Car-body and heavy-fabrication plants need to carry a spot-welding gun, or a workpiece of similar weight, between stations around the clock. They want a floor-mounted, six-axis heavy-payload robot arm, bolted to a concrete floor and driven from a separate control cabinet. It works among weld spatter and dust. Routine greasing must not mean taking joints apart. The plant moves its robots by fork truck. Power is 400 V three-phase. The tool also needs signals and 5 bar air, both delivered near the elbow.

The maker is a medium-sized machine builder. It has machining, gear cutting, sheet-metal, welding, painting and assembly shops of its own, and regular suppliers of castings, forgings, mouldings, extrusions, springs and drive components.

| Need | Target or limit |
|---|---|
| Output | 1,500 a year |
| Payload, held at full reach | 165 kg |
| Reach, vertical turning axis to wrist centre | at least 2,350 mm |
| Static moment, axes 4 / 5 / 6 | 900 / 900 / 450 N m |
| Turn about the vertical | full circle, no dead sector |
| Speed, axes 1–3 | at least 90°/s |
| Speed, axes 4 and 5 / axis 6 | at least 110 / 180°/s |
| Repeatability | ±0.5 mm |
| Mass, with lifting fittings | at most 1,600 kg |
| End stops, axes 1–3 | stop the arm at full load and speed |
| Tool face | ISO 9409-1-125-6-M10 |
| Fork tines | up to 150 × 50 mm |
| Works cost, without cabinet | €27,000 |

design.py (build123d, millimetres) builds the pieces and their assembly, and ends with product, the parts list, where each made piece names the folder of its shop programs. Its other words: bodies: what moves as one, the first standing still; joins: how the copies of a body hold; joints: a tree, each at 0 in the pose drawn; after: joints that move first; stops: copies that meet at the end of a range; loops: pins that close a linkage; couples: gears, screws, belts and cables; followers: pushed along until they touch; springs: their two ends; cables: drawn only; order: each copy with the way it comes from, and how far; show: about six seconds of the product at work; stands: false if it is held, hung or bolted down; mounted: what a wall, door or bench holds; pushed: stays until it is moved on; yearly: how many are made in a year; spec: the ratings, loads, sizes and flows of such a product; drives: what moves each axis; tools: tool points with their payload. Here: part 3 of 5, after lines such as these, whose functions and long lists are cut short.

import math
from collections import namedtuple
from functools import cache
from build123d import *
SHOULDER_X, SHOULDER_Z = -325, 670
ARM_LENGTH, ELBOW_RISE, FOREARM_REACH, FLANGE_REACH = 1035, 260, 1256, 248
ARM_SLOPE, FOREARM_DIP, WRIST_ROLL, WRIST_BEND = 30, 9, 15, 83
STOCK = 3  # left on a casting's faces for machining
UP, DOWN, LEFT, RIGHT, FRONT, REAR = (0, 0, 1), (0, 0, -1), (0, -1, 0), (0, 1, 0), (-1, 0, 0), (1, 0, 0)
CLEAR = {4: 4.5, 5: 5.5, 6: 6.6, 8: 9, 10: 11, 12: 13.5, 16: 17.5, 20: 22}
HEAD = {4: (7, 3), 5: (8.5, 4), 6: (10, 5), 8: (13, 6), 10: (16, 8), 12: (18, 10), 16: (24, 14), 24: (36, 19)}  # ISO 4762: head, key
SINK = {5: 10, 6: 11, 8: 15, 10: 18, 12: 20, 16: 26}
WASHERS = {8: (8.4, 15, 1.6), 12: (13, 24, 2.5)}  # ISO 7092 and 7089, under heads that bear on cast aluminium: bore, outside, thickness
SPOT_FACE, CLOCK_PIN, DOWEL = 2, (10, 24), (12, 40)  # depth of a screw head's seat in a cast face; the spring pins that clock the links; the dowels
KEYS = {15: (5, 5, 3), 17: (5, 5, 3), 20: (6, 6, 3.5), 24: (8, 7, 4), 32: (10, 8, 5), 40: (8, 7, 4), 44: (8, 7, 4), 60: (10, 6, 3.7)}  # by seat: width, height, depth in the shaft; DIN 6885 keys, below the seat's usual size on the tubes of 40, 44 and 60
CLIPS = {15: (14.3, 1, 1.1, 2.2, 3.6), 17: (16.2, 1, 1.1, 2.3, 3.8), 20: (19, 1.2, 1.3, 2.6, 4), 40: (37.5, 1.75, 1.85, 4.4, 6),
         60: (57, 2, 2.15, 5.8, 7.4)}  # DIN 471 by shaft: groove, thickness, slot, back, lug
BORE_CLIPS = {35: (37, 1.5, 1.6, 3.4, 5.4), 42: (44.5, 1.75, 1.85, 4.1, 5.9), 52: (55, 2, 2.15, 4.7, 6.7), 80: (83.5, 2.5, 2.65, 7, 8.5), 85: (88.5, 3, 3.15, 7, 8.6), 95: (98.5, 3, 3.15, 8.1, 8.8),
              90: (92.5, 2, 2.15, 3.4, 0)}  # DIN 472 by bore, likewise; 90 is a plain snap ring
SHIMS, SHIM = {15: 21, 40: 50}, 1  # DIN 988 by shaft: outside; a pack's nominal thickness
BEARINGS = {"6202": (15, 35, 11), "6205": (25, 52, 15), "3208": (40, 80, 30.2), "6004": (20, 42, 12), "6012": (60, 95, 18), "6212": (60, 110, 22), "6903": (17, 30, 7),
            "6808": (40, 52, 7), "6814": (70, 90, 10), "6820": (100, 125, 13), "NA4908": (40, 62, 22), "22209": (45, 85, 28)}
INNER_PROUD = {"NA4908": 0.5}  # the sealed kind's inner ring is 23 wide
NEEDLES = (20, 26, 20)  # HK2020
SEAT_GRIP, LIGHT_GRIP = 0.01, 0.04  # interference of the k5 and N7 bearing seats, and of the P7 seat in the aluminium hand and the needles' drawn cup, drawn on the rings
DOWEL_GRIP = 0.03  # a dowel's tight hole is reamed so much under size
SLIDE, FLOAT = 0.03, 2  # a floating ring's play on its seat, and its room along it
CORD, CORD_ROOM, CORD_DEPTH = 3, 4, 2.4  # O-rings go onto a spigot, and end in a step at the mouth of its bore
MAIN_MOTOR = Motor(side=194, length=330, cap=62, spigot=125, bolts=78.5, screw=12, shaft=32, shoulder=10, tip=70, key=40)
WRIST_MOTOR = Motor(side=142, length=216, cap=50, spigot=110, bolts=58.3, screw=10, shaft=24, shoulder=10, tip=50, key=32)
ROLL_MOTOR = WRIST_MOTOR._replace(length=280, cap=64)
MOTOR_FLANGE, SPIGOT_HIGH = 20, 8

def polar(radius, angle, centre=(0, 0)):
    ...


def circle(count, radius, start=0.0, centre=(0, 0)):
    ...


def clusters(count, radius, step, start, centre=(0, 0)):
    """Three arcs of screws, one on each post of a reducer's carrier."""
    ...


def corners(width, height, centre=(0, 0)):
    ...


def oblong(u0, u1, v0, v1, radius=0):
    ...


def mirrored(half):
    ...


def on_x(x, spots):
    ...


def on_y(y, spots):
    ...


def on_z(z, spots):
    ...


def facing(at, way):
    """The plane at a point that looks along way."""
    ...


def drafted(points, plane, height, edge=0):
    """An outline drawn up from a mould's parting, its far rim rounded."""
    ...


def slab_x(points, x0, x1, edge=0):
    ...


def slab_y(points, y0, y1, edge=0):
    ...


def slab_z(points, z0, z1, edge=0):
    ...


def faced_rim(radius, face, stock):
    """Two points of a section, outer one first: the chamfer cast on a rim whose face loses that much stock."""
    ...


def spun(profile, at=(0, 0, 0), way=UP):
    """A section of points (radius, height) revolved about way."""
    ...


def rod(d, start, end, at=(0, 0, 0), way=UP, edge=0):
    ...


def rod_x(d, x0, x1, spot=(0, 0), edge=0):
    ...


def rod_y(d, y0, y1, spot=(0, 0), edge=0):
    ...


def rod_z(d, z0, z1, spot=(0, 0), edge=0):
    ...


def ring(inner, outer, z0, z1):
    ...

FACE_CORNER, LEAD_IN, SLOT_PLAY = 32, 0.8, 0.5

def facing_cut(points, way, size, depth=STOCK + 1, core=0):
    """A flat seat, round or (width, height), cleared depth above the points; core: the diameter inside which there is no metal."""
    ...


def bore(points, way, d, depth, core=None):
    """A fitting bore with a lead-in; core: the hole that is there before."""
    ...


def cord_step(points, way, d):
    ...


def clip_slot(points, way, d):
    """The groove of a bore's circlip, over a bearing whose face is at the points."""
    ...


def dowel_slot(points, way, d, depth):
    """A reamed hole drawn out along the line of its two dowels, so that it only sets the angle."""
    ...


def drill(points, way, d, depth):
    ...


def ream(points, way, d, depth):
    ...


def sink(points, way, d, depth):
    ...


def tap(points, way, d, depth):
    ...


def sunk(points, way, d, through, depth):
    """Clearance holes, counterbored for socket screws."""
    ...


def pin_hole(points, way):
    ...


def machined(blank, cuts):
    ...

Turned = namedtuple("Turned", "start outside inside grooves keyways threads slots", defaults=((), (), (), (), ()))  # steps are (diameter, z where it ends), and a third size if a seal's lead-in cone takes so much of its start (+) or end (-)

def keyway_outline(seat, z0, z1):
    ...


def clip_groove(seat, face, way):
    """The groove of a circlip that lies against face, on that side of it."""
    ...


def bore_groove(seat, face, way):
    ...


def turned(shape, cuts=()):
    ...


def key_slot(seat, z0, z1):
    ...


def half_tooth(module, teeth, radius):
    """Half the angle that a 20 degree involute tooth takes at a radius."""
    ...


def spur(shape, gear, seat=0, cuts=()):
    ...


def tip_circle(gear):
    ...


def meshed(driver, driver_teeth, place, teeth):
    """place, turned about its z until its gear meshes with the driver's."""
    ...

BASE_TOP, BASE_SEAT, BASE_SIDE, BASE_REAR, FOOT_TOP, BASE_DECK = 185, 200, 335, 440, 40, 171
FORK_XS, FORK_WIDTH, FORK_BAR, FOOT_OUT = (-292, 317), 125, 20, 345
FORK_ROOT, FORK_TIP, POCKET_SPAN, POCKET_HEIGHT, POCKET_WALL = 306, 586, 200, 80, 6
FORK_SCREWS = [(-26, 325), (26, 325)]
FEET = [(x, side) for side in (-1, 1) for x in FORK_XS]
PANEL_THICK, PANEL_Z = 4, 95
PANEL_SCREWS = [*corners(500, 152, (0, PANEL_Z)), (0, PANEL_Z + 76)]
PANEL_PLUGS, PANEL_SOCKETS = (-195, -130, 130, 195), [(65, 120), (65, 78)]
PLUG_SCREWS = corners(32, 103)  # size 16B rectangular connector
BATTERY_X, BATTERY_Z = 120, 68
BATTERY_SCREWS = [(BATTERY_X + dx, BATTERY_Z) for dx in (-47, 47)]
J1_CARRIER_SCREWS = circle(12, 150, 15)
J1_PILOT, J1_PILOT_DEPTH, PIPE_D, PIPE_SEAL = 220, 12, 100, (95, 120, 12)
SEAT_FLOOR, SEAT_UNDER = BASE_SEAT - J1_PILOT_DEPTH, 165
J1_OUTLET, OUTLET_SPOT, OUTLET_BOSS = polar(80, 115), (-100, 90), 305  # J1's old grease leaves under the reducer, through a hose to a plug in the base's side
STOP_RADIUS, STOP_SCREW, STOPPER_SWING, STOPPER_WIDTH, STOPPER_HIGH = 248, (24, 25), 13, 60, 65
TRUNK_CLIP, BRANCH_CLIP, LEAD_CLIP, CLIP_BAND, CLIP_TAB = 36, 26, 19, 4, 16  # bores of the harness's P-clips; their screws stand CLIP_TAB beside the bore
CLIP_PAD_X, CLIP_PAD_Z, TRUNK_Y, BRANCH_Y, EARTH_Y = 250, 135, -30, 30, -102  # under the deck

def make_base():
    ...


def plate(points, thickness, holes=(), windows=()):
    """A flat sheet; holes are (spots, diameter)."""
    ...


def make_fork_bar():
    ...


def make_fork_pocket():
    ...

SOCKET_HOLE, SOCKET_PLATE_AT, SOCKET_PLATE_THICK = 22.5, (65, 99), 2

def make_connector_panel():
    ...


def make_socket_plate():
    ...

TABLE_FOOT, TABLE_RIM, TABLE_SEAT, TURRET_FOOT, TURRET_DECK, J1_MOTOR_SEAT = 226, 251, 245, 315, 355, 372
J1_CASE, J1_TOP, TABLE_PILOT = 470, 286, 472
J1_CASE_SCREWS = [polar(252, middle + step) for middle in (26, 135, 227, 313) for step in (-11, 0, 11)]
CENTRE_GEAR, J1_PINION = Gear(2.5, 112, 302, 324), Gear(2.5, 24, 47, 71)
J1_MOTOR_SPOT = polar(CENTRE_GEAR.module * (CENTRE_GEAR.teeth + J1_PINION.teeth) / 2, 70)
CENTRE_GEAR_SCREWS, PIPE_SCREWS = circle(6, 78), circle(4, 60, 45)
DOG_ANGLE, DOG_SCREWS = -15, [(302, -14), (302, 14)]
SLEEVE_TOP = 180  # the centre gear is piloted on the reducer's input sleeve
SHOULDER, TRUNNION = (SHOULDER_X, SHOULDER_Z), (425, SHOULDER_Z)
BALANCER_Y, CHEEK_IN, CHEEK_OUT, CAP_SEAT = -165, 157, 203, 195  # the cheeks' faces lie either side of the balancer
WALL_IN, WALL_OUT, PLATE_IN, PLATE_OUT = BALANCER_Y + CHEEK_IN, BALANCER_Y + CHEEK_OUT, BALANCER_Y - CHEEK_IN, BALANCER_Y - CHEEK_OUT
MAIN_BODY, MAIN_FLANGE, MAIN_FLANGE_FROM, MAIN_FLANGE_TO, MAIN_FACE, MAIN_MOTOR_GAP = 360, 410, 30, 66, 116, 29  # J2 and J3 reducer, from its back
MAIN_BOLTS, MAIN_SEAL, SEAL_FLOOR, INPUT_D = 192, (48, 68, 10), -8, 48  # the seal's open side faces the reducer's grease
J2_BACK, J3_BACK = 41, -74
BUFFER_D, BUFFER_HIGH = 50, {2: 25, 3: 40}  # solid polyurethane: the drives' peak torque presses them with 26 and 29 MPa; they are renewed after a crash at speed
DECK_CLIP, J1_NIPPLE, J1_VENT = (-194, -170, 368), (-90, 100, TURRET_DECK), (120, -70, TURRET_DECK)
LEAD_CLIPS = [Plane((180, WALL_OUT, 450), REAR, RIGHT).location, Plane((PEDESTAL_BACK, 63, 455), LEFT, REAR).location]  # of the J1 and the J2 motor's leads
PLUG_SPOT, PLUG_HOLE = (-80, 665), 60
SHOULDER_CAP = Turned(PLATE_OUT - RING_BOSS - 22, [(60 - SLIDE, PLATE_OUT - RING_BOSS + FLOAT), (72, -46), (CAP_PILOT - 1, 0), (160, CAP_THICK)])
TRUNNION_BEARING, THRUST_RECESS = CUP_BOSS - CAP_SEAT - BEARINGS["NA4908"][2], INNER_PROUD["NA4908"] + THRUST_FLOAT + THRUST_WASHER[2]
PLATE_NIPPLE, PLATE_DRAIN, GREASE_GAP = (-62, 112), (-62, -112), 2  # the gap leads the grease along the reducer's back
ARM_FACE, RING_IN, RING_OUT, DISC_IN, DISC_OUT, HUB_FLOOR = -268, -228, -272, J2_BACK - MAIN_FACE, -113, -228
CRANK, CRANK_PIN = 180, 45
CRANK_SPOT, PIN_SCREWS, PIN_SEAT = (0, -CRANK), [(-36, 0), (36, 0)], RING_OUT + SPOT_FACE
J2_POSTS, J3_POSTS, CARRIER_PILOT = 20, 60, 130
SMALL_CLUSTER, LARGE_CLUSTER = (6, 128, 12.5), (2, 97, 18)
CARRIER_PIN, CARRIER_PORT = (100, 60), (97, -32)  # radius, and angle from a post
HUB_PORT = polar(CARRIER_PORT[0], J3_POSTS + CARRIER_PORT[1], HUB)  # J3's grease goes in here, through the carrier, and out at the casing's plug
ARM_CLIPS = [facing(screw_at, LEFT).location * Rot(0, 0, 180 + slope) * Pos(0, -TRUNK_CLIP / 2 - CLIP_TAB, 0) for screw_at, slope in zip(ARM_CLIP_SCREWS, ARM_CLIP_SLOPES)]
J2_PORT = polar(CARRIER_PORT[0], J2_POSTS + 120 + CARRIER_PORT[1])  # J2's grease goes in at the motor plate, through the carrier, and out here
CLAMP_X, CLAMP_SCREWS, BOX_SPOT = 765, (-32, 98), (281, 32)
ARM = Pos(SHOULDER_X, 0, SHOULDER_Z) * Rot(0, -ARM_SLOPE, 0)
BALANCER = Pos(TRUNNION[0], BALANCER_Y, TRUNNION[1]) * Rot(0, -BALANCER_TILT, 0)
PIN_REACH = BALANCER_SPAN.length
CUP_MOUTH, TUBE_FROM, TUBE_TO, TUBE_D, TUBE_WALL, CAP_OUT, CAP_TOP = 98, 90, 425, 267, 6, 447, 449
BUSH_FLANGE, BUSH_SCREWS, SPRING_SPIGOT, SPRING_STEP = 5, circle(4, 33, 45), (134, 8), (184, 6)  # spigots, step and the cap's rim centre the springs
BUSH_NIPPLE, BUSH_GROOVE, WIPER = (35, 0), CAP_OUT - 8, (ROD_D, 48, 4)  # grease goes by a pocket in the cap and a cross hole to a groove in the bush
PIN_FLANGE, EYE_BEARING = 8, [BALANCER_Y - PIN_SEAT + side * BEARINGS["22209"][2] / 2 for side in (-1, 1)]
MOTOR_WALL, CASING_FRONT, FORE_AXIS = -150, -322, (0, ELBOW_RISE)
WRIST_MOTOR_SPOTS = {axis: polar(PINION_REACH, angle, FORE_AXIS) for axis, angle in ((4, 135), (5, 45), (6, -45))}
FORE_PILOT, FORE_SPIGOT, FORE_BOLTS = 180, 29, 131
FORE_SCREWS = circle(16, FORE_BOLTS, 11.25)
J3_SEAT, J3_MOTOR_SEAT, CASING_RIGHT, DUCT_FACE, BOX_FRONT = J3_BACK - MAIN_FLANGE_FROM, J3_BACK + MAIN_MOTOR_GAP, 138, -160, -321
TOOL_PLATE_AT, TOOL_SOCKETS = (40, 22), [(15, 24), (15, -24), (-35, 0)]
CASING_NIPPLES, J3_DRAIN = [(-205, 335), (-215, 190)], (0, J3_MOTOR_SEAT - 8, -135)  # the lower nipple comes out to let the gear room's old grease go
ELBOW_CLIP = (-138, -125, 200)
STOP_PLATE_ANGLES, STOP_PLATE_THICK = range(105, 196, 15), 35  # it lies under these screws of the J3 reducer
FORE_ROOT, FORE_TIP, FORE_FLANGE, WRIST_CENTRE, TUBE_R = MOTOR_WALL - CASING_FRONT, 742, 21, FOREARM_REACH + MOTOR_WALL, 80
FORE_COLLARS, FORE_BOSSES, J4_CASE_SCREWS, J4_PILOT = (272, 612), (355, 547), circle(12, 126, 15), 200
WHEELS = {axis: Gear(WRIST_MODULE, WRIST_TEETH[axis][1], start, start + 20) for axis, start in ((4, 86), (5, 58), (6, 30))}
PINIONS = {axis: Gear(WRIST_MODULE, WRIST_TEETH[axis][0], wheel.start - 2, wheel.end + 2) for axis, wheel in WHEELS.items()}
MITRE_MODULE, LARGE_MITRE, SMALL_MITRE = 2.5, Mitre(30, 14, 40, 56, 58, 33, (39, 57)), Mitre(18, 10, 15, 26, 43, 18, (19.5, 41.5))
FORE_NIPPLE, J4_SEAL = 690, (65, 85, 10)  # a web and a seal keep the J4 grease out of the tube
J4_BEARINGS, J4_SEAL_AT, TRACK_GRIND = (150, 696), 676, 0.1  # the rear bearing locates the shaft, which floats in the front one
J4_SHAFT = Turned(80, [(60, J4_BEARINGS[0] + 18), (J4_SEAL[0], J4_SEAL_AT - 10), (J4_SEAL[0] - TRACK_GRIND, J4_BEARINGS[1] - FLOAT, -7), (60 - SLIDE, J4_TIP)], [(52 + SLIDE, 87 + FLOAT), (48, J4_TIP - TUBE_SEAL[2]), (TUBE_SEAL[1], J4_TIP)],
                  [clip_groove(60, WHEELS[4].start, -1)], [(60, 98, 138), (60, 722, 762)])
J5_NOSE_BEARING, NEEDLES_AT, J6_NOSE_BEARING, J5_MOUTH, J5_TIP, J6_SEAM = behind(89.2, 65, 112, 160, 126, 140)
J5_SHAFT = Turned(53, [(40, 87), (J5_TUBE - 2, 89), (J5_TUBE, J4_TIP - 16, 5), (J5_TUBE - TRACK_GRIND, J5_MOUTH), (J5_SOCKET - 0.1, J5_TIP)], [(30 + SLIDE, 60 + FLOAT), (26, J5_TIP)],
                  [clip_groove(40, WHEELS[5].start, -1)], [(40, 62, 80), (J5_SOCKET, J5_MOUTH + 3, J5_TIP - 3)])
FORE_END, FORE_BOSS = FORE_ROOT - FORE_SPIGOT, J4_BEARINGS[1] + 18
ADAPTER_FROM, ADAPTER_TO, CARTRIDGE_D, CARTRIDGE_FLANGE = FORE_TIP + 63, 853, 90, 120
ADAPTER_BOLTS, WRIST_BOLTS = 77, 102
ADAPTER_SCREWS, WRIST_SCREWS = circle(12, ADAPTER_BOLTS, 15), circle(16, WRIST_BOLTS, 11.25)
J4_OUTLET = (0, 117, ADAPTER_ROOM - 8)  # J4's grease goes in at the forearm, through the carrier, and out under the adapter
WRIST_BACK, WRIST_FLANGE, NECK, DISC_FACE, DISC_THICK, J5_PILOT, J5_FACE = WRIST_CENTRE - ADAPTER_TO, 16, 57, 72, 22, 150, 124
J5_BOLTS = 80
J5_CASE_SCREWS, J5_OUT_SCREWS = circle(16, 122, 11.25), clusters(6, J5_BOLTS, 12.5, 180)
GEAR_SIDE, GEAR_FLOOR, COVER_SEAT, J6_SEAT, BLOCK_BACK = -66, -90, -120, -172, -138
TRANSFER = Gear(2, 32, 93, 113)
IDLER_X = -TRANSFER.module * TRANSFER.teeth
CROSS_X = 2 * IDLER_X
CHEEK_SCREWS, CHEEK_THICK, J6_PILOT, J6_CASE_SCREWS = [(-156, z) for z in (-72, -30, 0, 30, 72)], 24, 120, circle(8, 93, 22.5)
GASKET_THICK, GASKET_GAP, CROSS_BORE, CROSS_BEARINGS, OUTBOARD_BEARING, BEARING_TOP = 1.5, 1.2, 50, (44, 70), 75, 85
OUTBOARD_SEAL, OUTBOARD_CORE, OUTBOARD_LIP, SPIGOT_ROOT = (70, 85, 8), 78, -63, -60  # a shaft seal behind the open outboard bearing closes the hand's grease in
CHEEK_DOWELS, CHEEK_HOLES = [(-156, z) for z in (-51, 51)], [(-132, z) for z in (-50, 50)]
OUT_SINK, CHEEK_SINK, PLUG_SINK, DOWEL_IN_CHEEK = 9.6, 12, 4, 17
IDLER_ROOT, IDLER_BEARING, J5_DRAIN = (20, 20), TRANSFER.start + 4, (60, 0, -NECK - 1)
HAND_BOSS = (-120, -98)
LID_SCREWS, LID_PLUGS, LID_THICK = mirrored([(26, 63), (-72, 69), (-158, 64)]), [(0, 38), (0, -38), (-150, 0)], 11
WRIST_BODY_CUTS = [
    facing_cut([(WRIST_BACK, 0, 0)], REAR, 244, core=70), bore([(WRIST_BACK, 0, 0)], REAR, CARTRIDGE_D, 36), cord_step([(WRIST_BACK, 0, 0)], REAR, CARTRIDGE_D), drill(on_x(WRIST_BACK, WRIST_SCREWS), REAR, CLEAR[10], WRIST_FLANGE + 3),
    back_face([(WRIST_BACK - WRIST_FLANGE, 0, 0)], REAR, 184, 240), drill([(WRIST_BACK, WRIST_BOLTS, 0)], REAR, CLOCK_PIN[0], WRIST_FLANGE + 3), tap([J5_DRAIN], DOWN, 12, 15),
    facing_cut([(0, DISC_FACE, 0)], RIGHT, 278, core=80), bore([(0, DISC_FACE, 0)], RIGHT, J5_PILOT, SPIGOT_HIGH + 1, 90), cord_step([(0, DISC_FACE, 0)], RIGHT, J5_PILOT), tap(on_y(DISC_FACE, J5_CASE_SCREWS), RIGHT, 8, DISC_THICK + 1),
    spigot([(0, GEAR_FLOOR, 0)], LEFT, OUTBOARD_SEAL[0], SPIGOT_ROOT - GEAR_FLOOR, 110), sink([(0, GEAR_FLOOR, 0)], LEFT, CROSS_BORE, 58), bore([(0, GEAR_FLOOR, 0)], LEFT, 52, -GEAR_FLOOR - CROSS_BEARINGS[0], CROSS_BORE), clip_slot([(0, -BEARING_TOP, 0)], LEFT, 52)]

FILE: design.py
WRIST_HOUSING_CUTS = [
    facing_cut([(-60, COVER_SEAT, 0)], LEFT, (320, 220)), bore([(0, GEAR_FLOOR, 0)], LEFT, 90, -GEAR_FLOOR - OUTBOARD_BEARING),
    bore([(0, -OUTBOARD_BEARING, 0)], LEFT, OUTBOARD_SEAL[1], OUTBOARD_BEARING + GEAR_SIDE, OUTBOARD_CORE),
    sink([(CROSS_X, GEAR_FLOOR, 0)], LEFT, CROSS_BORE, 84), bore([(CROSS_X, GEAR_FLOOR, 0)], LEFT, 52, -GEAR_FLOOR - CROSS_BEARINGS[0], CROSS_BORE),
    clip_slot([(0, -BEARING_TOP, 0)], LEFT, 90), clip_slot([(CROSS_X, -BEARING_TOP, 0)], LEFT, 52),
    bore([(IDLER_X, GEAR_FLOOR, 0)], LEFT, *IDLER_ROOT, 0), tap(on_y(COVER_SEAT, LID_SCREWS), LEFT, 6, 15),
    facing_cut([(J6_SEAT, 0, 0)], FRONT, 208, 20, 40), bore([(J6_SEAT, 0, 0)], FRONT, J6_PILOT, SPIGOT_HIGH + 1, 56), cord_step([(J6_SEAT, 0, 0)], FRONT, J6_PILOT), tap(on_x(J6_SEAT, J6_CASE_SCREWS), FRONT, 8, 18),
    facing_cut([(-156, J5_FACE, 0)], RIGHT, (90, 250)), tap(on_y(J5_FACE, CHEEK_SCREWS), RIGHT, 12, 24), ream(on_y(J5_FACE, CHEEK_DOWELS), RIGHT, DOWEL[0] - DOWEL_GRIP, DOWEL[1] - DOWEL_IN_CHEEK + 1),
    tap([(HAND_BOSS[0], HAND_BOSS[1], 94)], UP, 8, 12)]
CHEEK_CUTS = [
    facing_cut([(-40, J5_FACE, 0)], LEFT, (340, 260)), bore([(0, J5_FACE, 0)], LEFT, 60, 6, 0), ream(on_y(J5_FACE, CHEEK_DOWELS), LEFT, DOWEL[0], CHEEK_THICK + 1), pin_hole([(J5_BOLTS, J5_FACE, 0)], LEFT),
    dowel_slot(on_y(J5_FACE, CHEEK_DOWELS[1:]), LEFT, DOWEL[0], DOWEL_IN_CHEEK + 1),
    *[cut for d, spots, depth in ((8, J5_OUT_SCREWS, OUT_SINK), (12, CHEEK_SCREWS, CHEEK_SINK)) for at in [on_y(J5_FACE + CHEEK_THICK, spots)]
      for cut in (drill(at, RIGHT, CLEAR[d], CHEEK_THICK + 1), sink(at, RIGHT, WASHERS[d][1] + 1, depth))],
    sink([(0, J5_FACE + CHEEK_THICK, 0)], RIGHT, 22, PLUG_SINK), tap([(0, J5_FACE + CHEEK_THICK - PLUG_SINK, 0)], RIGHT, 12, 17),
    sink(on_y(J5_FACE + CHEEK_THICK, CHEEK_HOLES), RIGHT, 22, SPOT_FACE), tap(on_y(J5_FACE + CHEEK_THICK - SPOT_FACE, CHEEK_HOLES), RIGHT, 8, 12)]
WRIST_COVER_CUTS = [facing_cut([(-60, COVER_SEAT, 0)], RIGHT, (320, 220)), *sunk(on_y(COVER_SEAT - LID_THICK, LID_SCREWS), LEFT, 6, LID_THICK + 1, 6), tap(on_y(COVER_SEAT - LID_THICK, LID_PLUGS), LEFT, 16, LID_THICK + 1)]
CROSS_SHAFT = Turned(14, [(SMALL_MITRE.seat, CROSS_BEARINGS[0]), (25, CROSS_BEARINGS[0] + 15), (31, CROSS_BEARINGS[1]), (25, TRANSFER.start), (20, TRANSFER.end + 4)], (),
                     [clip_groove(SMALL_MITRE.seat, SMALL_MITRE.front - SHIM, -1), clip_groove(20, TRANSFER.end, 1)], [(SMALL_MITRE.seat, *SMALL_MITRE.key), (20, TRANSFER.start + 2, TRANSFER.end - 2)])
TRANSFER_BLANK = Turned(TRANSFER.start, [(tip_circle(TRANSFER), TRANSFER.end)], [(20, TRANSFER.end)])
IDLER_BLANK = Turned(TRANSFER.start, [(tip_circle(TRANSFER), TRANSFER.end)], [(35, IDLER_BEARING + 11), (31, TRANSFER.end)], slots=[bore_groove(35, IDLER_BEARING, -1)])
IDLER_PIN = Turned(-GEAR_FLOOR - IDLER_ROOT[1], [(IDLER_ROOT[0] + DOWEL_GRIP, -GEAR_FLOOR + 1), (19, IDLER_BEARING), (15, GASKET_GAP - COVER_SEAT - 0.4)], (), [clip_groove(15, IDLER_BEARING + 11, 1)])  # the cover keeps it in its hole
J6_FACE, TOOL_BOLTS, TOOL_PILOTS, TOOL_SINK = 54, 56, 8, 11
TOOL_SCREWS = circle(12, TOOL_BOLTS, 15)
FLANGE_THICK = FLANGE_REACH + J6_SEAT - J6_FACE
TOOL_FLANGE = Turned(0, [(174, FLANGE_THICK - TOOL_PILOTS), (160, FLANGE_THICK)], [(63, FLANGE_THICK - TOOL_PILOTS), (80, FLANGE_THICK)])  # ISO 9409-1-125-6-M10: 160 h8, 80 H7, dowel hole 10 H7
TOOL_FLANGE_CUTS = [*sunk(on_z(FLANGE_THICK, TOOL_SCREWS), UP, 10, FLANGE_THICK + 1, TOOL_SINK), tap(on_z(FLANGE_THICK, circle(6, 62.5, 30)), UP, 10, FLANGE_THICK + 1), ream([(62.5, 0, FLANGE_THICK)], UP, 10, 12),
                    pin_hole([(-TOOL_BOLTS, 0, 0)], DOWN)]


def wrist_body_casting():
    with BuildPart() as wrist:
        add(spun([(0, WRIST_BACK - WRIST_FLANGE - SPOT_FACE), *faced_rim(117, WRIST_BACK - WRIST_FLANGE, -SPOT_FACE)[::-1], *faced_rim(117, WRIST_BACK, STOCK), (0, WRIST_BACK + STOCK)], way=REAR))
        add(spun([(0, 190), (58, 190), (62, WRIST_BACK - WRIST_FLANGE - 4, 22), (88, WRIST_BACK - WRIST_FLANGE - SPOT_FACE), (88, WRIST_BACK - 4), (0, WRIST_BACK - 4)], way=REAR))
        add(slab_y([(-NECK, -NECK, NECK - 1), (WRIST_BACK - 4, -NECK - 4), (WRIST_BACK - 4, NECK + 4), (-NECK, NECK, NECK - 1)], -62, 60, 18))
        add(rod_y(116, -70, SPIGOT_ROOT + 1, edge=2), mode=Mode.SUBTRACT)  # room for the hand's seal boss
        add(spun([(0, 0), (50, 0), (52, 40, 20), (100, DISC_FACE - DISC_THICK, 30), (134, DISC_FACE - DISC_THICK, 3), *faced_rim(134, DISC_FACE, STOCK), (0, DISC_FACE + STOCK)], way=RIGHT))
        add([rod_y(76, GEAR_FLOOR, -55), slab_z(oblong(165, 228, -22, 22, 6), 40, NECK + 10, 3), slab_z(oblong(203, 227, -21, 21, 5), 50, NECK + 20, 3)])
        add([spun([(0, 20), (46, 20, 4), (46, WRIST_BACK - 34), (42, WRIST_BACK - 34), (42, WRIST_BACK + 5), (0, WRIST_BACK + 5)], way=REAR), spun([(0, -41), (36, -41, 4), (45, -10, 30), (45, 80), (0, 80)], way=RIGHT)], mode=Mode.SUBTRACT)
        add(rod_y(CROSS_BORE - 2 * STOCK, GEAR_FLOOR - 1, 0), mode=Mode.SUBTRACT)  # the spigot is cored
    return wrist.part


def make_wrist_body():
    return machined(wrist_body_casting(), WRIST_BODY_CUTS)


def lid_outline(top, bottom, half):
    return [(top, -half, 62), (top, half, 62), (bottom, half, 42), (bottom, -half, 42)]


def wrist_housing_casting():
    with BuildPart() as housing:
        add(slab_x(oblong(-104, J5_FACE + STOCK, -102, 102, 30)[:1] + [(J5_FACE + STOCK, -98), (J5_FACE + STOCK, 98), (-104, 102, 30)], J6_SEAT - STOCK, BLOCK_BACK))
        add(slab_y([(-180, -110), (-164, -110), (BLOCK_BACK, -84), (BLOCK_BACK, 84), (-164, 110), (-180, 110)], -130, 130), mode=Mode.INTERSECT)
        add(slab_y(lid_outline(70, -188, 84), COVER_SEAT - STOCK, GEAR_SIDE, 2))
        add([rod_y(102, GEAR_SIDE - 5, OUTBOARD_LIP, edge=2), rod_y(76, GEAR_SIDE - 5, 30, (CROSS_X, 0), 12), slab_y([(-145, -62), (CROSS_X + 10, -34), (CROSS_X + 10, 34), (-145, 62)], GEAR_SIDE - 5, 38, 6)])
        add([*[slab_y(room, COVER_SEAT - 20, GEAR_FLOOR, 3) for room in (oblong(-165, 0, -37, 37, 36), mirrored([(54, -54, 44), (-140, -54, 28)]))],
             rod_y(90 - 2 * STOCK, -100, -OUTBOARD_BEARING - STOCK), rod_y(OUTBOARD_CORE, -100, -50), rod_x(56, -190, CROSS_X + 10, edge=14)], mode=Mode.SUBTRACT)
        add(rod_z(26, 76, 94, HAND_BOSS, 3))
    return housing.part


def make_wrist_housing():
    return machined(wrist_housing_casting(), WRIST_HOUSING_CUTS)


def wrist_cheek_casting():
    with BuildPart() as cheek:
        add(drafted([(104, -108, 103), (104, 108, 103), (-174, 96, 14), (-174, -96, 14)], facing((0, J5_FACE - STOCK, 0), RIGHT), CHEEK_THICK + STOCK, 5))
    return cheek.part


def make_wrist_cheek():
    return machined(wrist_cheek_casting(), CHEEK_CUTS)


def wrist_cover_casting():
    with BuildPart() as cover:
        add(drafted(lid_outline(66, -187, 82), facing((0, COVER_SEAT + STOCK, 0), LEFT), LID_THICK + STOCK, 3))
    return cover.part


def make_wrist_cover():
    return machined(wrist_cover_casting(), WRIST_COVER_CUTS)


def make_wrist_gasket():
    return plate(lid_outline(65, -186, 81), GASKET_THICK, [(LID_SCREWS, CLEAR[6])], [oblong(-165, 54, -54, 54, 44)])


def make_cross_shaft():
    return turned(CROSS_SHAFT)


def make_transfer_gear():
    return spur(TRANSFER_BLANK, TRANSFER, 20)


def make_idler_gear():
    return spur(IDLER_BLANK, TRANSFER)


def make_idler_pin():
    return turned(IDLER_PIN)


def make_tool_flange():
    return turned(TOOL_FLANGE, TOOL_FLANGE_CUTS)


# ---------------------------------------------------------------- bought parts
def hexagon(across):
    return circle(6, across / math.sqrt(3))


def octagon(across):
    return [(*p, 4) for p in circle(8, across / 2 / math.cos(math.pi / 8), 22.5)]


def pilot(d, root, tip):
    """A spigot with a lead-in at its tip."""
    way = math.copysign(LEAD_IN, tip - root)
    return spun([(0, root), (d / 2, root), (d / 2, tip - way), (d / 2 - LEAD_IN, tip), (0, tip)])


def built(solids, less=()):
    with BuildPart() as part:
        add(solids)
        if less:
            add(less, mode=Mode.SUBTRACT)
    return part.part


@cache
def screw(d, length):
    head, key = HEAD[d]
    return built(spun([(0, -length), (d / 2, -length), (d / 2, 0), (head / 2, 0), (head / 2, d - d / 10), (head / 2 - d / 10, d), (0, d)]), [slab_z(hexagon(key), d / 2, d + 1)])


@cache
def set_screw(d, length):
    return built(rod_z(d, -length, 0), [slab_z(hexagon(d / 2), -length / 2, 1)])


@cache
def nut(d, across, height):
    return built(slab_z(hexagon(across), 0, height), [rod_z(d, -1, height + 1)])


@cache
def washer(d):
    return built(ring(*WASHERS[d][:2], 0, WASHERS[d][2]))


@cache
def shim(seat):
    return built(ring(seat + 0.1, SHIMS[seat], 0, SHIM))


@cache
def spring_pin(d, length):
    return built(spun([(0.3 * d, 0), (d / 2 - 0.6, 0), (d / 2, 2), (d / 2, length - 2), (d / 2 - 0.6, length), (0.3 * d, length)]))


def dowel(d, length):
    return built(spun([(0, 0), (d / 2 - 0.5, 0), (d / 2, 1.6), (d / 2, length - 1.6), (d / 2 - 0.5, length), (0, length)]))


@cache
def key(seat, length):
    """DIN 6885 A, as it lies in its shaft from z = 0 on."""
    return built(slab_x(keyway_outline(seat, 0, length), seat / 2 - KEYS[seat][2], seat / 2 - KEYS[seat][2] + KEYS[seat][1]))


@cache
def circlip(seat):
    d, thickness, _, back, lug = CLIPS[seat]
    eyes = [polar(d / 2 + lug / 2, 180 + side * math.degrees(2 * lug / d)) for side in (-1, 1)]
    return built([rod_z(d + 1.6 * back, 0, thickness, (0.2 * back, 0)), *[rod_z(lug, 0, thickness, eye) for eye in eyes]],
                 [rod_z(d + 0.02, -1, 3), slab_z(oblong(-seat, 0, -0.4 * lug, 0.4 * lug), -1, 3), *[rod_z(0.4 * lug, -1, 3, eye) for eye in eyes]])


@cache
def bore_clip(seat):
    d, thickness, _, back, lug = BORE_CLIPS[seat]
    eyes = [polar(d / 2 - lug / 2 - 0.5, 180 + side * math.degrees(2.6 * lug / d)) for side in (-1, 1) if lug]
    return built([ring(d - 2 * back, d - 0.02, 0, thickness), *[rod_z(lug, 0, thickness, eye) for eye in eyes]],
                 [slab_z(oblong(-seat, 0, -1 - 0.4 * lug, 1 + 0.4 * lug), -1, 3), *[rod_z(0.4 * lug, -1, 3, eye) for eye in eyes]])


@cache
def inner_ring(name):
    """With its balls or rollers."""
    d, outer, width = BEARINGS[name]
    land, track, proud = d / 2 + (outer - d) * 0.14, outer / 2 - (outer - d) * 0.08, INNER_PROUD.get(name, 0)
    return built(spun([((d - SEAT_GRIP) / 2, -proud), (land, -proud), (land, width / 4), (track, width / 4), (track, width * 0.75), (land, width * 0.75), (land, width + proud), ((d - SEAT_GRIP) / 2, width + proud)]))


@cache
def outer_ring(name, grip=SEAT_GRIP):
    d, outer, width = BEARINGS[name]
    return built(ring(outer - (outer - d) * 0.28, outer + grip, 0, width), [ring(d, outer - (outer - d) * 0.16 + 0.04, width / 4 - 0.02, width * 0.75 + 0.02)])


def needle_bearing():
    d, outer, width = NEEDLES
    return built(ring(d + SLIDE, outer + LIGHT_GRIP, 0, width))


@cache
def o_ring(d):
    """As it lies in its step before the lid squeezes it by a fifth."""
    return built(Pos(0, 0, CORD / 2) * Solid.make_torus((d + CORD) / 2, CORD / 2))


@cache
def lip_seal(d, outer, width):
    """Its open side, which holds the grease, faces +z."""
    return built(spun([(d / 2, 0), (outer / 2, 0), (outer / 2, width), (outer / 2 - 2.5, width), (outer / 2 - 2.5, 3), (d / 2 + 3, 3), (d / 2 + 3, width - 3), (d / 2, width - 3)]))


@cache
def grease_nipple():
    return built([rod_z(6, -5.5, 0), slab_z(hexagon(7), 0, 3), spun([(0, 3), (2, 3), (2, 6), (3.25, 7), (2.2, 10), (0, 10)])])


@cache
def mitre_gear(mitre):
    """A straight mitre gear, lapped with its mate; its cone's apex is the origin."""
    teeth, face, seat, hub, back, front, _ = mitre
    cone, slant = MITRE_MODULE * teeth / math.sqrt(2), math.sqrt(0.5)
    toe, rises = 1 - face / cone, [MITRE_MODULE * k for k in (-1.25, -0.5, 0.2, 1)]
    flank = [(math.tan(math.pi / 4 + math.atan(rise / cone)), half_tooth(MITRE_MODULE, teeth / slant, cone + rise) / slant - 1 / teeth) for rise in rises]
    rim = [(r, 360 * k / teeth + side * half) for k in range(teeth) for side in (-1, 1) for r, half in flank[::-side]]
    heel = lambda rise, share=1: ((cone + rise) * slant * share, (cone - rise) * slant * share)
    blank = [(seat / 2 + 0.01, front), (heel(-2 * MITRE_MODULE, toe)[0], front), heel(1.3 * MITRE_MODULE, toe), heel(1.3 * MITRE_MODULE), heel(-2 * MITRE_MODULE), (hub / 2, heel(-2 * MITRE_MODULE)[1]), (hub / 2, back), (seat / 2 + 0.01, back)]
    with BuildPart() as gear:
        add(Solid.make_loft([Wire.make_polygon([(*polar(r * z, a), z) for r, a in rim]) for z in (5, back + 1)], ruled=True))
        add(spun(blank), mode=Mode.INTERSECT)
        add(key_slot(seat, 0, back + 1), mode=Mode.SUBTRACT)
    return gear.part


# Servo motors: the face is z = 0 and the shaft points to +z; the sockets stand on the +x side.
POWER_SOCKET, SIGNAL_SOCKET, SOCKET_HIGH, BRAKE_AT = 30, 20, 14, -58


def motor_sockets(motor):
    """Where power, brake and encoder plug in."""
    return [(motor.side / 2, 0, 30 - motor.length), (motor.side / 2, 0, BRAKE_AT), (motor.side * 0.44, 0, -motor.length - motor.cap / 2)]

@cache
def motor_housing(motor):
    power, brake, _ = motor_sockets(motor)
    return built([slab_z([(*c, 14) for c in corners(motor.side, motor.side)], -MOTOR_FLANGE, 0), pilot(motor.spigot - 0.04, 0, SPIGOT_HIGH), slab_z(octagon(motor.side - 1), -motor.length, -MOTOR_FLANGE),
                  slab_z(octagon(motor.side), 60 - motor.length, -90), rod(POWER_SOCKET, -5, SOCKET_HIGH, power, REAR), rod(SIGNAL_SOCKET, -5, SOCKET_HIGH, brake, REAR),
                  *[rod(d + 10, -5, 2, at, REAR) for d, at in ((POWER_SOCKET, power), (SIGNAL_SOCKET, brake))]],
                 [rod_z(motor.side - 16, 16 - motor.length, -28), rod_z(motor.shaft + 9, -motor.length - 1, SPIGOT_HIGH + 1), rod_z(motor.shaft + 40, -28, -10), rod_z(motor.shaft + 40, 4 - motor.length, 16 - motor.length),
                  *[slab_z(octagon(motor.side + 4), z - 0.6, z + 0.6) - slab_z(octagon(motor.side - 3), z - 1, z + 1) for z in (-90, 60 - motor.length)],  # seams of the stator's pack
                  *[rod_z(CLEAR[motor.screw], -MOTOR_FLANGE - 1, 1, c) for c in corners(2 * motor.bolts, 2 * motor.bolts)],
                  *[rod_z(HEAD[motor.screw][0] + 3, -motor.length - 1, -MOTOR_FLANGE, c) for c in corners(2 * motor.bolts, 2 * motor.bolts)]])


@cache
def motor_stator(motor):
    return built([ring(motor.side * 0.55, motor.side - 16, 50 - motor.length, -115), ring(motor.side * 0.6, motor.side - 30, 26 - motor.length, -92)])


@cache
def motor_brake(motor):
    return built(ring(motor.shaft + 9, motor.side - 30, -84, -28), [ring(motor.shaft, motor.side - 50, -74, -66)])


@cache
def motor_rotor(motor):
    return built([rod_z(motor.shaft + 8, -motor.length, motor.shoulder), rod_z(motor.shaft, 0, motor.tip), rod_z(motor.side * 0.55 - 1.6, 50 - motor.length, -115), rod_z(motor.side - 54, -73.5, -66.5), rod_z(12, -motor.length - 20, 0)],
                 [rod_z(8, motor.tip - 24, motor.tip + 1), slab_x(keyway_outline(motor.shaft, motor.tip - 4 - motor.key, motor.tip - 4), motor.shaft / 2 - KEYS[motor.shaft][2], motor.shaft)])


@cache
def motor_bearing(motor):
    return built(ring(motor.shaft + 8.05, motor.shaft + 40, 0, 12))


@cache
def motor_encoder(motor):
    return built(rod_z(80, -motor.length - 42, -motor.length), [rod_z(12.1, -motor.length - 22, 0), rod_z(motor.shaft + 10, -motor.length - 2, 0)])


@cache
def motor_cap(motor):
    back, at, across, rim = -motor.length - motor.cap, motor_sockets(motor)[2], motor.side * 0.88, -motor.length - 9
    ears, rib = circle(4, motor.side * 0.49, 22.5), [(across / 2 - 1, rim + 1), (motor.side / 2 - 2, rim + 1), (across / 2 - 1, rim - 16)]
    return built([slab_z(octagon(motor.side - 2), rim, -motor.length), slab_z(octagon(across), back, -motor.length - 4, 3.5), rod(SIGNAL_SOCKET, -3, SOCKET_HIGH, at, REAR), rod(SIGNAL_SOCKET + 10, -3, 2, at, REAR),
                  *[part for ear in ears for part in (rod_z(12, rim - 18, -motor.length, ear), rod_z(8, rim - 22, rim, ear))],  # ears and their screws' heads
                  *[Rot(0, 0, angle) * slab_y(rib, k * across / 9 - 1, k * across / 9 + 1) for angle in range(45, 360, 45) for k in (-1, 0, 1)]],
                 [slab_z(octagon(across - 8), back + 4, 0), slab_z(octagon(across - 16), back - 1, back + 1.5) - rod_z(8, back, back + 2)])


@cache
def angle_plug(socket):
    """It screws onto a socket along z, and its cable leaves toward +x."""
    r = socket / 2 + 4
    return built([rod_z(2 * r + 2, 2, 18), rod_z(2 * r - 3, 10, 20 + 2 * r - 2, edge=r - 4), rod_x(2 * r - 6, 0, socket + 14, (0, 19 + r), 2)], [rod_z(socket, 0, SOCKET_HIGH + 1)])


# Two-stage cycloidal reducers
Reducer = namedtuple("Reducer", "case carrier carrier_from face pilot hole bolts bolt outputs pin ports outlet", defaults=((), None))  # pin: where a spring pin clocks the link; ports: grease ways from end to end, or to the outlet in the case's side
J6_OUTLET = (0, 87, 26)  # J6's grease goes in at the wrist cover, through the cross shaft's open bearings and the reducer, and out here
MAIN_REDUCER = Reducer(Turned(0, [(MAIN_BODY - 0.06, MAIN_FLANGE_FROM), (MAIN_FLANGE, MAIN_FLANGE_TO), (MAIN_BODY - 0.06, MAIN_FACE - 4)]), 320, 4, MAIN_FACE, (CARRIER_PILOT, 6), (INPUT_D + 1, 96),
                       circle(24, MAIN_BOLTS), 12, [(12, clusters(*SMALL_CLUSTER, 0)), (16, clusters(*LARGE_CLUSTER, 0))], polar(*CARRIER_PIN), [(10, spot) for spot in circle(3, *CARRIER_PORT)])
J4_REDUCER = Reducer(Turned(-20, [(J4_PILOT - 0.06, 0), (270, 14), (234, 60)]), 180, -16, ADAPTER_FROM - FORE_TIP, (100, 6), (77, 48.2), J4_CASE_SCREWS, 10, [(10, ADAPTER_SCREWS)], (ADAPTER_BOLTS, 0), [(6, spot) for spot in circle(3, 44, 90)])
J5_REDUCER = Reducer(Turned(-SPIGOT_HIGH, [(J5_PILOT - 0.06, 0), (268, 18), (215, 48)]), 186, 4, J5_FACE - DISC_FACE, (60, 4), (46, 40.2), J5_CASE_SCREWS, 8, [(8, J5_OUT_SCREWS)], (J5_BOLTS, 0), [(6, spot) for spot in circle(3, 25)])
J6_REDUCER = Reducer(Turned(-SPIGOT_HIGH, [(J6_PILOT - 0.06, 0), (204, 14), (174, 50)]), 140, 4, J6_FACE, (63, 6), (28, 36.2), J6_CASE_SCREWS, 8, [(10, TOOL_SCREWS)], (-TOOL_BOLTS, 0), [(6, spot) for spot in circle(3, 22)], J6_OUTLET)
OUTPUT_THREAD = 2.4  # diameters deep
INPUT_COLLAR = (4, 10)


def main_bearings(reducer):
    """Outside diameter, width, and where the two angular contact bearings begin."""
    body, end = reducer.case.outside[-1]
    width = (end - 8) // 4
    return reducer.carrier + (body - reducer.carrier) * 0.55, width, (8, end - 3 - width)


@cache
def reducer_case(reducer_name):
    reducer = REDUCERS[reducer_name]
    outer, width, starts = main_bearings(reducer)
    return built(turned(reducer.case), [rod_z(reducer.carrier + 1, reducer.carrier_from - 1 - 8 * (reducer.case.start > -1 or reducer.carrier_from < 0), 200), rod_z(reducer.hole[0], -50, 10), *[rod_z(outer, z, z + width) for z in starts],
                                        *[rod_z(CLEAR[reducer.bolt], -50, 200, spot) for spot in reducer.bolts], *[rod_z(d, -50, 10, spot) for d, spot in reducer.ports], *[rod(12, -20, 1, at, RIGHT) for at in [reducer.outlet] if at],
                                        *[rod_z(HEAD[reducer.bolt][0] + 2, reducer.case.outside[1][1], 200, spot) for spot in reducer.bolts]])


@cache
def reducer_bearing(reducer_name):
    outer, width, _ = main_bearings(REDUCERS[reducer_name])
    return built(ring(REDUCERS[reducer_name].carrier - 7.95, outer, 0, width))


def grease_ways(reducer):
    """Through the carrier; toward an outlet in the case they turn outward, into a groove."""
    if not reducer.outlet:
        return [rod_z(d, -50, 200, spot) for d, spot in reducer.ports]
    z = reducer.outlet[2]
    return [ring(reducer.carrier - 6, reducer.carrier + 1, z - 4, z + 4),
            *(way for d, (x, y) in reducer.ports for way in (rod_z(d, -50, z + d / 2, (x, y)), Rot(0, 0, math.degrees(math.atan2(y, x))) * rod_x(d - 1, math.hypot(x, y), reducer.carrier / 2, (0, z))))]


@cache
def reducer_carrier(reducer_name):
    reducer = REDUCERS[reducer_name]
    _, width, starts = main_bearings(reducer)
    return built([rod_z(reducer.carrier, reducer.carrier_from, reducer.face), pilot(reducer.pilot[0] - 0.04, reducer.face, reducer.face + reducer.pilot[1])],
                 [rod_z(reducer.hole[0], -50, reducer.hole[1]), *[rod_z(50, 0, 100)] * (reducer_name == "J4"),
                  *[rod_z(reducer.hole[0] + INPUT_COLLAR[0], reducer.hole[1] - INPUT_COLLAR[1] - 0.25, reducer.hole[1])] * (reducer_name in ("J5", "J6")),
                  *[ring(reducer.carrier - 8, reducer.carrier + 1, z - 0.02, z + width + 0.02) for z in starts],
                  *[rod_z(d, reducer.face - OUTPUT_THREAD * d, reducer.face + 1, spot) for d, spots in reducer.outputs for spot in spots],
                  rod_z(CLOCK_PIN[0], reducer.face - CLOCK_PIN[1] / 2, reducer.face + 1, reducer.pin), *grease_ways(reducer)])


REDUCERS = {"Main": MAIN_REDUCER, "J4": J4_REDUCER, "J5": J5_REDUCER, "J6": J6_REDUCER}
INPUT_SCREW_SEAT = 100


def main_input_gear():
    return built(rod_z(INPUT_D, MAIN_MOTOR.shoulder, 115), [rod_z(MAIN_MOTOR.shaft, 0, MAIN_MOTOR.tip + 2), key_slot(MAIN_MOTOR.shaft, 0, MAIN_MOTOR.tip + 2), rod_z(9, 0, 120), rod_z(15, INPUT_SCREW_SEAT, 120)])


def j4_input_gear():
    return built(ring(60, 76, FORE_BOSS + 0.2, 790), [key_slot(60, 690, 800)])


def wrist_input_gear(mitre, d, end):
    seat, shoulder = mitre.seat, mitre.back + SHIM
    groove, z0, z1 = clip_groove(seat, mitre.front - SHIM, -1)
    return built([rod_z(seat, z1 - 3 * CLIPS[seat][1], shoulder), rod_z(d, shoulder, end), rod_z(d + INPUT_COLLAR[0], end - INPUT_COLLAR[1], end)],
                 [ring(groove, seat + 2, z0, z1), slab_x(keyway_outline(seat, *mitre.key), seat / 2 - KEYS[seat][2], seat)])


J1_BEARINGS, J1_CARRIER, J1_SCREW_SEAT, J1_UNDER = (219, 264), 400, 268, 215
J1_CASE_THREADS = {16: J1_CASE_SCREWS, STOP_SCREW[0]: [(STOP_RADIUS, 0)]}


def j1_reducer_case():
    return built([ring(J1_CARRIER + 1, 544, J1_UNDER, TABLE_SEAT), ring(J1_CARRIER + 1, J1_CASE - 0.06, TABLE_SEAT, J1_TOP)], [*[rod_z(440, z, z + 18) for z in J1_BEARINGS], *[rod_z(d, 200, 250, spot) for d, spots in J1_CASE_THREADS.items() for spot in spots]])


def j1_reducer_carrier():
    return built([ring(106, J1_CARRIER, BASE_SEAT, J1_TOP), pilot(J1_PILOT - 0.06, BASE_SEAT, SEAT_FLOOR + 1)],
                 [rod_z(124, SEAT_FLOOR, BASE_SEAT), rod_z(8, SEAT_FLOOR, 300, J1_OUTLET), rod_z(140, 214, 300), *[ring(J1_CARRIER - 8, 420, z - 0.02, z + 18.02) for z in J1_BEARINGS], *[hole for spot in J1_CARRIER_SCREWS for hole in (rod_z(CLEAR[16], 190, 300, spot), rod_z(SINK[16], J1_SCREW_SEAT, 300, spot))]])


def j1_input_sleeve():
    return built([ring(106, 139.9, 215, 290), pilot(SLEEVE_TOP - 0.04, J1_TOP + 2, CENTRE_GEAR.start)], [rod_z(114, 290, 310), rod_z(106, 280, 310), *[rod_z(8, 280, 310, spot) for spot in CENTRE_GEAR_SCREWS]])


def panel_connector():
    return built([slab_z(oblong(-22, 22, -57, 57, 4), 0, 4), slab_z(oblong(-21, 21, -46, 46, 5), 0, 21), slab_z(oblong(-17, 17, -42, 42, 3), -20, 0),
                  *[slab_y([(-25, 8), (-25, 27, 3), (25, 27, 3), (25, 8), (21, 8), (21, 24), (-21, 24), (-21, 8)], *sorted((side * 32, side * 42))) for side in (-1, 1)]],
                 [slab_z(oblong(-17, 17, -39, 39, 3), 14, 22), *[rod_z(CLEAR[4], -1, 5, spot) for spot in PLUG_SCREWS], *[rod_z(3, 5, 15, (u, v)) for u in (-7, 7) for v in range(-28, 29, 14)]])


def round_socket():
    return built([rod_z(22, -14, 0), slab_z(hexagon(28), 0, 4), rod_z(22, 4, 18)], [rod_z(17, 10, 19)])


def air_union():
    return built([rod_z(22, -14, 0), slab_z(hexagon(28), 0, 4), rod_z(18, 4, 18)], [rod_z(6, -15, 19), rod_z(8, -15, -4), rod_z(8, 8, 19)])


def hose_union():
    return built([rod_z(12, -8, 0), slab_z(hexagon(17), 0, 6), rod_z(14, 6, 20)], [rod_z(6, -9, 21), rod_z(8, 10, 21)])


@cache
def p_clip(d):
    """It stands on z = 0, the cables run along x, and its tab lies toward +y."""
    centre = (0, d / 2 + CLIP_BAND)
    return built([rod_x(d + 2 * CLIP_BAND, -10, 10, centre), slab_z(oblong(-10, 10, -4, d / 2 + CLIP_TAB + 10), 0, 3)], [rod_x(d, -11, 11, centre), rod_z(CLEAR[8], -1, 4, (0, d / 2 + CLIP_TAB))])


def earth_lug():
    return built([rod_z(15, 0, 1.5), slab_z(oblong(0, 14, -3, 3), 0, 1.5), rod_x(7, 13, 24, (0, 3.5))], [rod_z(8.4, -1, 2), rod_x(5, 16, 25, (0, 3.5))])


def battery_case():
    return built([slab_z(oblong(-52, 52, -46, 46, 8), 0, 5), slab_z(oblong(-41, 41, -43, 43, 10), 0, 14, 3), slab_z(oblong(-38, 38, -38, 38, 6), -72, 0), rod_z(16, 10, 18, edge=2)],
                 [*[rod_z(CLEAR[4], -1, 6, (x - BATTERY_X, 0)) for x, _ in BATTERY_SCREWS], *[rod_z(34.4, -66, -4, spot) for spot in corners(36, 36)]])


def junction_box():
    lid, screws = oblong(-24, 38, -12, 56, 4), corners(48, 54, (7, 22))
    return built([slab_z(lid, 0, 24, 1), slab_z(lid, 24.4, 30, 1), slab_z(oblong(-22, 36, -10, 54, 3), 20, 28), slab_z(oblong(-38, -20, 6, 48, 3), 0, 3)],
                 [*[rod_z(CLEAR[6], -1, 4, (-31, dz)) for dz in (14, 40)], *[Pos(spot) * ring(5.5, 7, 27, 31) for spot in screws], *[slab_z(hexagon(2.5), 28, 31).moved(Pos(spot)) for spot in screws]])  # the lid, and its screws' heads


def buffer_pad(height):
    return built([rod_z(BUFFER_D, 0, height, edge=2), rod_z(10, -14, 0)])


def rod_wiper():
    return built(ring(WIPER[0] - 0.1, WIPER[1], 0, WIPER[2]))


def hole_plug():
    return built([rod_z(68, 0, 3, edge=1), ring(PLUG_HOLE - 10, PLUG_HOLE - 1, -14, 0), *[ring(PLUG_HOLE - 2, PLUG_HOLE + 1, z, z + 2) for z in (-12, -7)]])


# ---------------------------------------------------------------- where things stand
def seats(frame, points, way):
    return [frame * facing(p, way).location for p in points]


def seat(frame, point, way):
    return frame * facing(point, way).location


def along(frame, z):
    return frame * Pos(0, 0, z)


def under(frame, z):
    """At z on the frame's axis, looking back along it."""
    return frame * Pos(0, 0, z) * Rot(180, 0, 0)


WORLD = Location()
ELBOW = Pos((ARM * Pos(ARM_LENGTH, 0, 0)).position) * Rot(0, -FOREARM_DIP, 0)
WRIST = ELBOW * Pos(-FOREARM_REACH, 0, ELBOW_RISE) * Rot(WRIST_ROLL, 0, 0)
HAND = WRIST * Rot(0, -WRIST_BEND, 0)
FOREARM = seat(ELBOW, (MOTOR_WALL, *FORE_AXIS), FRONT)
SHAFTS = FOREARM * Rot(0, 0, -WRIST_ROLL)
SHAFT = {4: SHAFTS, 5: SHAFTS, 6: SHAFTS * Rot(0, 0, 180)}
CAN = seat(BALANCER, (0, 0, 0), FRONT) * Rot(0, 0, 90)
EYE = seat(BALANCER, (-PIN_REACH, 0, 0), LEFT)
PIN = seat(ARM, (0, PIN_SEAT, -CRANK), RIGHT)
CASE = {2: seat(WORLD, (SHOULDER_X, J2_BACK, SHOULDER_Z), LEFT), 3: seat(ELBOW, (0, J3_BACK, 0), LEFT), 4: along(FOREARM, FORE_TIP), 5: seat(WRIST, (0, DISC_FACE, 0), RIGHT), 6: seat(HAND, (J6_SEAT, 0, 0), FRONT)}
CARRIER = {2: seat(ARM, (0, J2_BACK, 0), LEFT) * Rot(0, 0, J2_POSTS), 3: seat(ARM, (ARM_LENGTH, J3_BACK, 0), LEFT) * Rot(0, 0, J3_POSTS), 4: along(SHAFTS, FORE_TIP), 5: seat(HAND, (0, DISC_FACE, 0), RIGHT), 6: CASE[6]}
MOTOR = {1: seat(WORLD, (*J1_MOTOR_SPOT, J1_MOTOR_SEAT), DOWN), 2: along(CASE[2], -MAIN_MOTOR_GAP) * Rot(0, 0, -90), 3: along(CASE[3], -MAIN_MOTOR_GAP),
         **{axis: seat(ELBOW, (MOTOR_WALL, *spot), FRONT) * Rot(0, 0, 90 * (axis == 4)) for axis, spot in WRIST_MOTOR_SPOTS.items()}}
MOTOR_SIZE = {1: MAIN_MOTOR, 2: MAIN_MOTOR, 3: MAIN_MOTOR, 4: ROLL_MOTOR, 5: WRIST_MOTOR, 6: WRIST_MOTOR}
ROTOR = {**MOTOR, 1: meshed(WORLD, -CENTRE_GEAR.teeth, MOTOR[1], J1_PINION.teeth), **{axis: meshed(SHAFT[axis], WHEELS[axis].teeth, MOTOR[axis], PINIONS[axis].teeth) for axis in SHAFT}}
MAIN_AXES, WRIST_AXES, HAND_AXES = (1, 2, 3), (4, 5, 6), (5, 6)
NOSE = {axis: under(SHAFT[axis], WRIST_CENTRE) for axis in (5, 6)}
J5_INPUT = meshed(NOSE[5], LARGE_MITRE.teeth, seat(WRIST, (0, 0, 0), RIGHT), LARGE_MITRE.teeth)
FIRST_CROSS = meshed(NOSE[6], SMALL_MITRE.teeth, seat(WRIST, (0, 0, 0), LEFT), SMALL_MITRE.teeth)
IDLER = meshed(FIRST_CROSS, TRANSFER.teeth, seat(HAND, (IDLER_X, 0, 0), LEFT), TRANSFER.teeth)
CROSS = [FIRST_CROSS, meshed(IDLER, TRANSFER.teeth, seat(HAND, (CROSS_X, 0, 0), LEFT), TRANSFER.teeth)]
J6_INPUT = meshed(CROSS[1], SMALL_MITRE.teeth, seat(HAND, (CROSS_X, 0, 0), FRONT), SMALL_MITRE.teeth)
FORKS = [Pos(x, 0, FOOT_TOP) * Rot(0, 0, 90 - 90 * side) for x, side in FEET]
PANEL, BATTERY_PLATE = seat(WORLD, (BASE_REAR, 0, 0), REAR), seat(WORLD, (0, -BASE_SIDE, 0), LEFT)
TOOL_PLATE = seat(ELBOW, (BOX_FRONT, *TOOL_PLATE_AT), FRONT)
SOCKET_PLATE = along(PANEL, PANEL_THICK)
SOCKET_SHEETS = [(SOCKET_PLATE, spot, SOCKET_PLATE_THICK) for spot in PANEL_SOCKETS] + [(TOOL_PLATE, spot, PANEL_THICK) for spot in TOOL_SOCKETS]
SOCKETS = [sheet * Pos(*spot, thickness) for sheet, spot, thickness in SOCKET_SHEETS]
TRUNK_CLIPS = [seat(WORLD, (CLIP_PAD_X, TRUNK_Y, CLIP_PAD_Z), DOWN), Pos(DECK_CLIP) * Rot(0, 0, 180), ELBOW * Pos(ELBOW_CLIP), *(ARM * clip for clip in ARM_CLIPS)]
BRANCH_SEAT = seat(WORLD, (CLIP_PAD_X, BRANCH_Y, CLIP_PAD_Z), DOWN) * Rot(0, 0, 180)
P_CLIPS = [*((clip, TRUNK_CLIP) for clip in TRUNK_CLIPS), (BRANCH_SEAT, BRANCH_CLIP), *((clip, LEAD_CLIP) for clip in LEAD_CLIPS)]
HOSE_UNIONS = [seat(WORLD, (*J1_OUTLET, SEAT_UNDER), DOWN), seat(WORLD, on_y(OUTLET_BOSS, [OUTLET_SPOT])[0], LEFT)]
STOP_PLATE = along(CASE[3], MAIN_FLANGE_TO)
STOP_PLATE_SCREWS = [polar(MAIN_BOLTS, a) for a in STOP_PLATE_ANGLES]
J3_CASE_SCREWS = [polar(MAIN_BOLTS, a) for a in range(0, 360, 15) if a not in STOP_PLATE_ANGLES]
EARTH = seat(WORLD, (CLIP_PAD_X, EARTH_Y, CLIP_PAD_Z), DOWN)
LID = HAND * Pos(0, -GASKET_GAP, 0)
DOG = Rot(0, 0, DOG_ANGLE) * Pos(0, 0, TABLE_RIM)
SHOULDER_PIN = seat(WORLD, (SHOULDER_X, PLATE_OUT, SHOULDER_Z), LEFT)
TRUNNION_PINS = [seat(WORLD, (TRUNNION[0], BALANCER_Y + way[1] * CAP_SEAT, TRUNNION[1]), way) for way in (LEFT, RIGHT)]
CLAMP, JUNCTION = seat(ARM, (CLAMP_X, ARM_FACE - 4, 0), LEFT) * Rot(0, 0, 90), seat(ARM, (BOX_SPOT[0], ARM_FACE - 4, BOX_SPOT[1]), LEFT)
FLANGE = along(CASE[6], J6_FACE)
PLUG_TURN = {1: (90, 0, 0), 2: (90, 0, 0), 3: (180, 180, 180), 4: (135, -90, 45), 5: (0, 0, 0), 6: (0, 0, 0)}
PLUGS = {axis: [seat(MOTOR[axis], at, REAR) * Rot(0, 0, turn) for at, turn in zip(motor_sockets(MOTOR_SIZE[axis]), PLUG_TURN[axis])] for axis in MOTOR}
BEARING_AT = {"6820": [along(WORLD, CENTRE_GEAR.start)], "6212": [along(SHOULDER_PIN, SHOULDER_CAP.start)], "NA4908": [along(pin, TRUNNION_BEARING) for pin in TRUNNION_PINS], "22209": [along(PIN, EYE_BEARING[0])],
              "6012": [along(SHAFTS, z) for z in J4_BEARINGS], "6808": [along(SHAFTS, J4_SHAFT.start)], "6903": [along(SHAFTS, J5_SHAFT.start)], "3208": [along(SHAFTS, J5_NOSE_BEARING)], "6004": [along(SHAFTS, J6_NOSE_BEARING)],
              "6205": [along(shaft, z) for shaft in CROSS for z in CROSS_BEARINGS], "6814": [along(FIRST_CROSS, OUTBOARD_BEARING)], "6202": [along(IDLER, IDLER_BEARING)]}
LARGE_MITRES, SMALL_MITRES = [NOSE[5], J5_INPUT], [NOSE[6], *CROSS, J6_INPUT]
# Each pin stands half in a reducer's carrier or in a flange, and half in the link that it clocks.
CLOCK_PINS = [*(CARRIER[axis] * Pos(*REDUCERS[kind].pin, REDUCERS[kind].face) for axis, kind in ((2, "Main"), (3, "Main"), (4, "J4"), (5, "J5"), (6, "J6"))),
              FOREARM * Pos(FORE_BOLTS, 0, FORE_ROOT), SHAFTS * Pos(WRIST_BOLTS, 0, ADAPTER_TO)]
WASHER_SEATS = {12: [*seats(FOREARM, on_z(FORE_ROOT + FORE_FLANGE, FORE_SCREWS), UP), *seats(HAND, on_y(J5_FACE + CHEEK_THICK - CHEEK_SINK, CHEEK_SCREWS), RIGHT)],
                8: seats(HAND, on_y(J5_FACE + CHEEK_THICK - OUT_SINK, J5_OUT_SCREWS), RIGHT)}
WASHER_TOPS = {d: [along(place, WASHERS[d][2]) for place in places] for d, places in WASHER_SEATS.items()}
DRAINS = [Pos(J1_VENT), seat(CASE[2], (*PLATE_DRAIN, -MAIN_MOTOR_GAP), DOWN), seat(ELBOW, J3_DRAIN, RIGHT), along(seat(SHAFTS, J4_OUTLET, RIGHT), -1), seat(WORLD, on_y(BASE_SIDE, [OUTLET_SPOT])[0], RIGHT), along(seat(WRIST, J5_DRAIN, DOWN), -1),
          seat(ARM, on_y(DISC_OUT, [J2_PORT])[0], LEFT), along(seat(CASE[6], J6_OUTLET, RIGHT), -1)]

NIPPLES = [seat(CASE[2], (*PLATE_NIPPLE, -MAIN_MOTOR_GAP), DOWN), seat(ARM, on_y(HUB_FLOOR - 14, [HUB_PORT])[0], LEFT), *seats(ELBOW, on_y(150, CASING_NIPPLES), RIGHT), seat(FOREARM, (120, 0, FORE_NIPPLE), REAR), Pos(J1_NIPPLE),
           CAN * Pos(*BUSH_NIPPLE, CAP_OUT + BUSH_FLANGE)]


def copies(piece, places):
    return [place * piece for place in places]


if __name__ == "__main__":
    assembly = Compound(children=[
        WORLD * make_base(),  # Base-1
        *copies(make_fork_bar(), FORKS),  # Fork bar
        *copies(make_fork_pocket(), [fork * Pos(0, FORK_TIP - POCKET_SPAN / 2, FORK_BAR + POCKET_HEIGHT / 2) for fork in FORKS]),  # Fork pocket
        *copies(screw(16, 45), [fork * Pos(*spot, FORK_BAR) for fork in FORKS for spot in FORK_SCREWS]),  # Fork screw
        PANEL * make_connector_panel(),  # Connector panel-1
        *copies(screw(6, 16), seats(PANEL, on_z(PANEL_THICK, PANEL_SCREWS), UP)),  # Panel screw
        *copies(panel_connector(), [PANEL * Pos(y, PANEL_Z, PANEL_THICK) for y in PANEL_PLUGS]),  # Panel connector
        *copies(screw(4, 10), [PANEL * Pos(y + u, PANEL_Z + v, PANEL_THICK + 4) for y in PANEL_PLUGS for u, v in PLUG_SCREWS]),  # Connector screw
        *copies(round_socket(), SOCKETS[::2]),  # Round socket
        *copies(air_union(), SOCKETS[1::2]),  # Air union
        *copies(nut(22, 27, 5), [under(sheet * Pos(spot), 0) for sheet, spot, _ in SOCKET_SHEETS]),  # Socket nut
        SOCKET_PLATE * make_socket_plate(),  # Socket plate-1
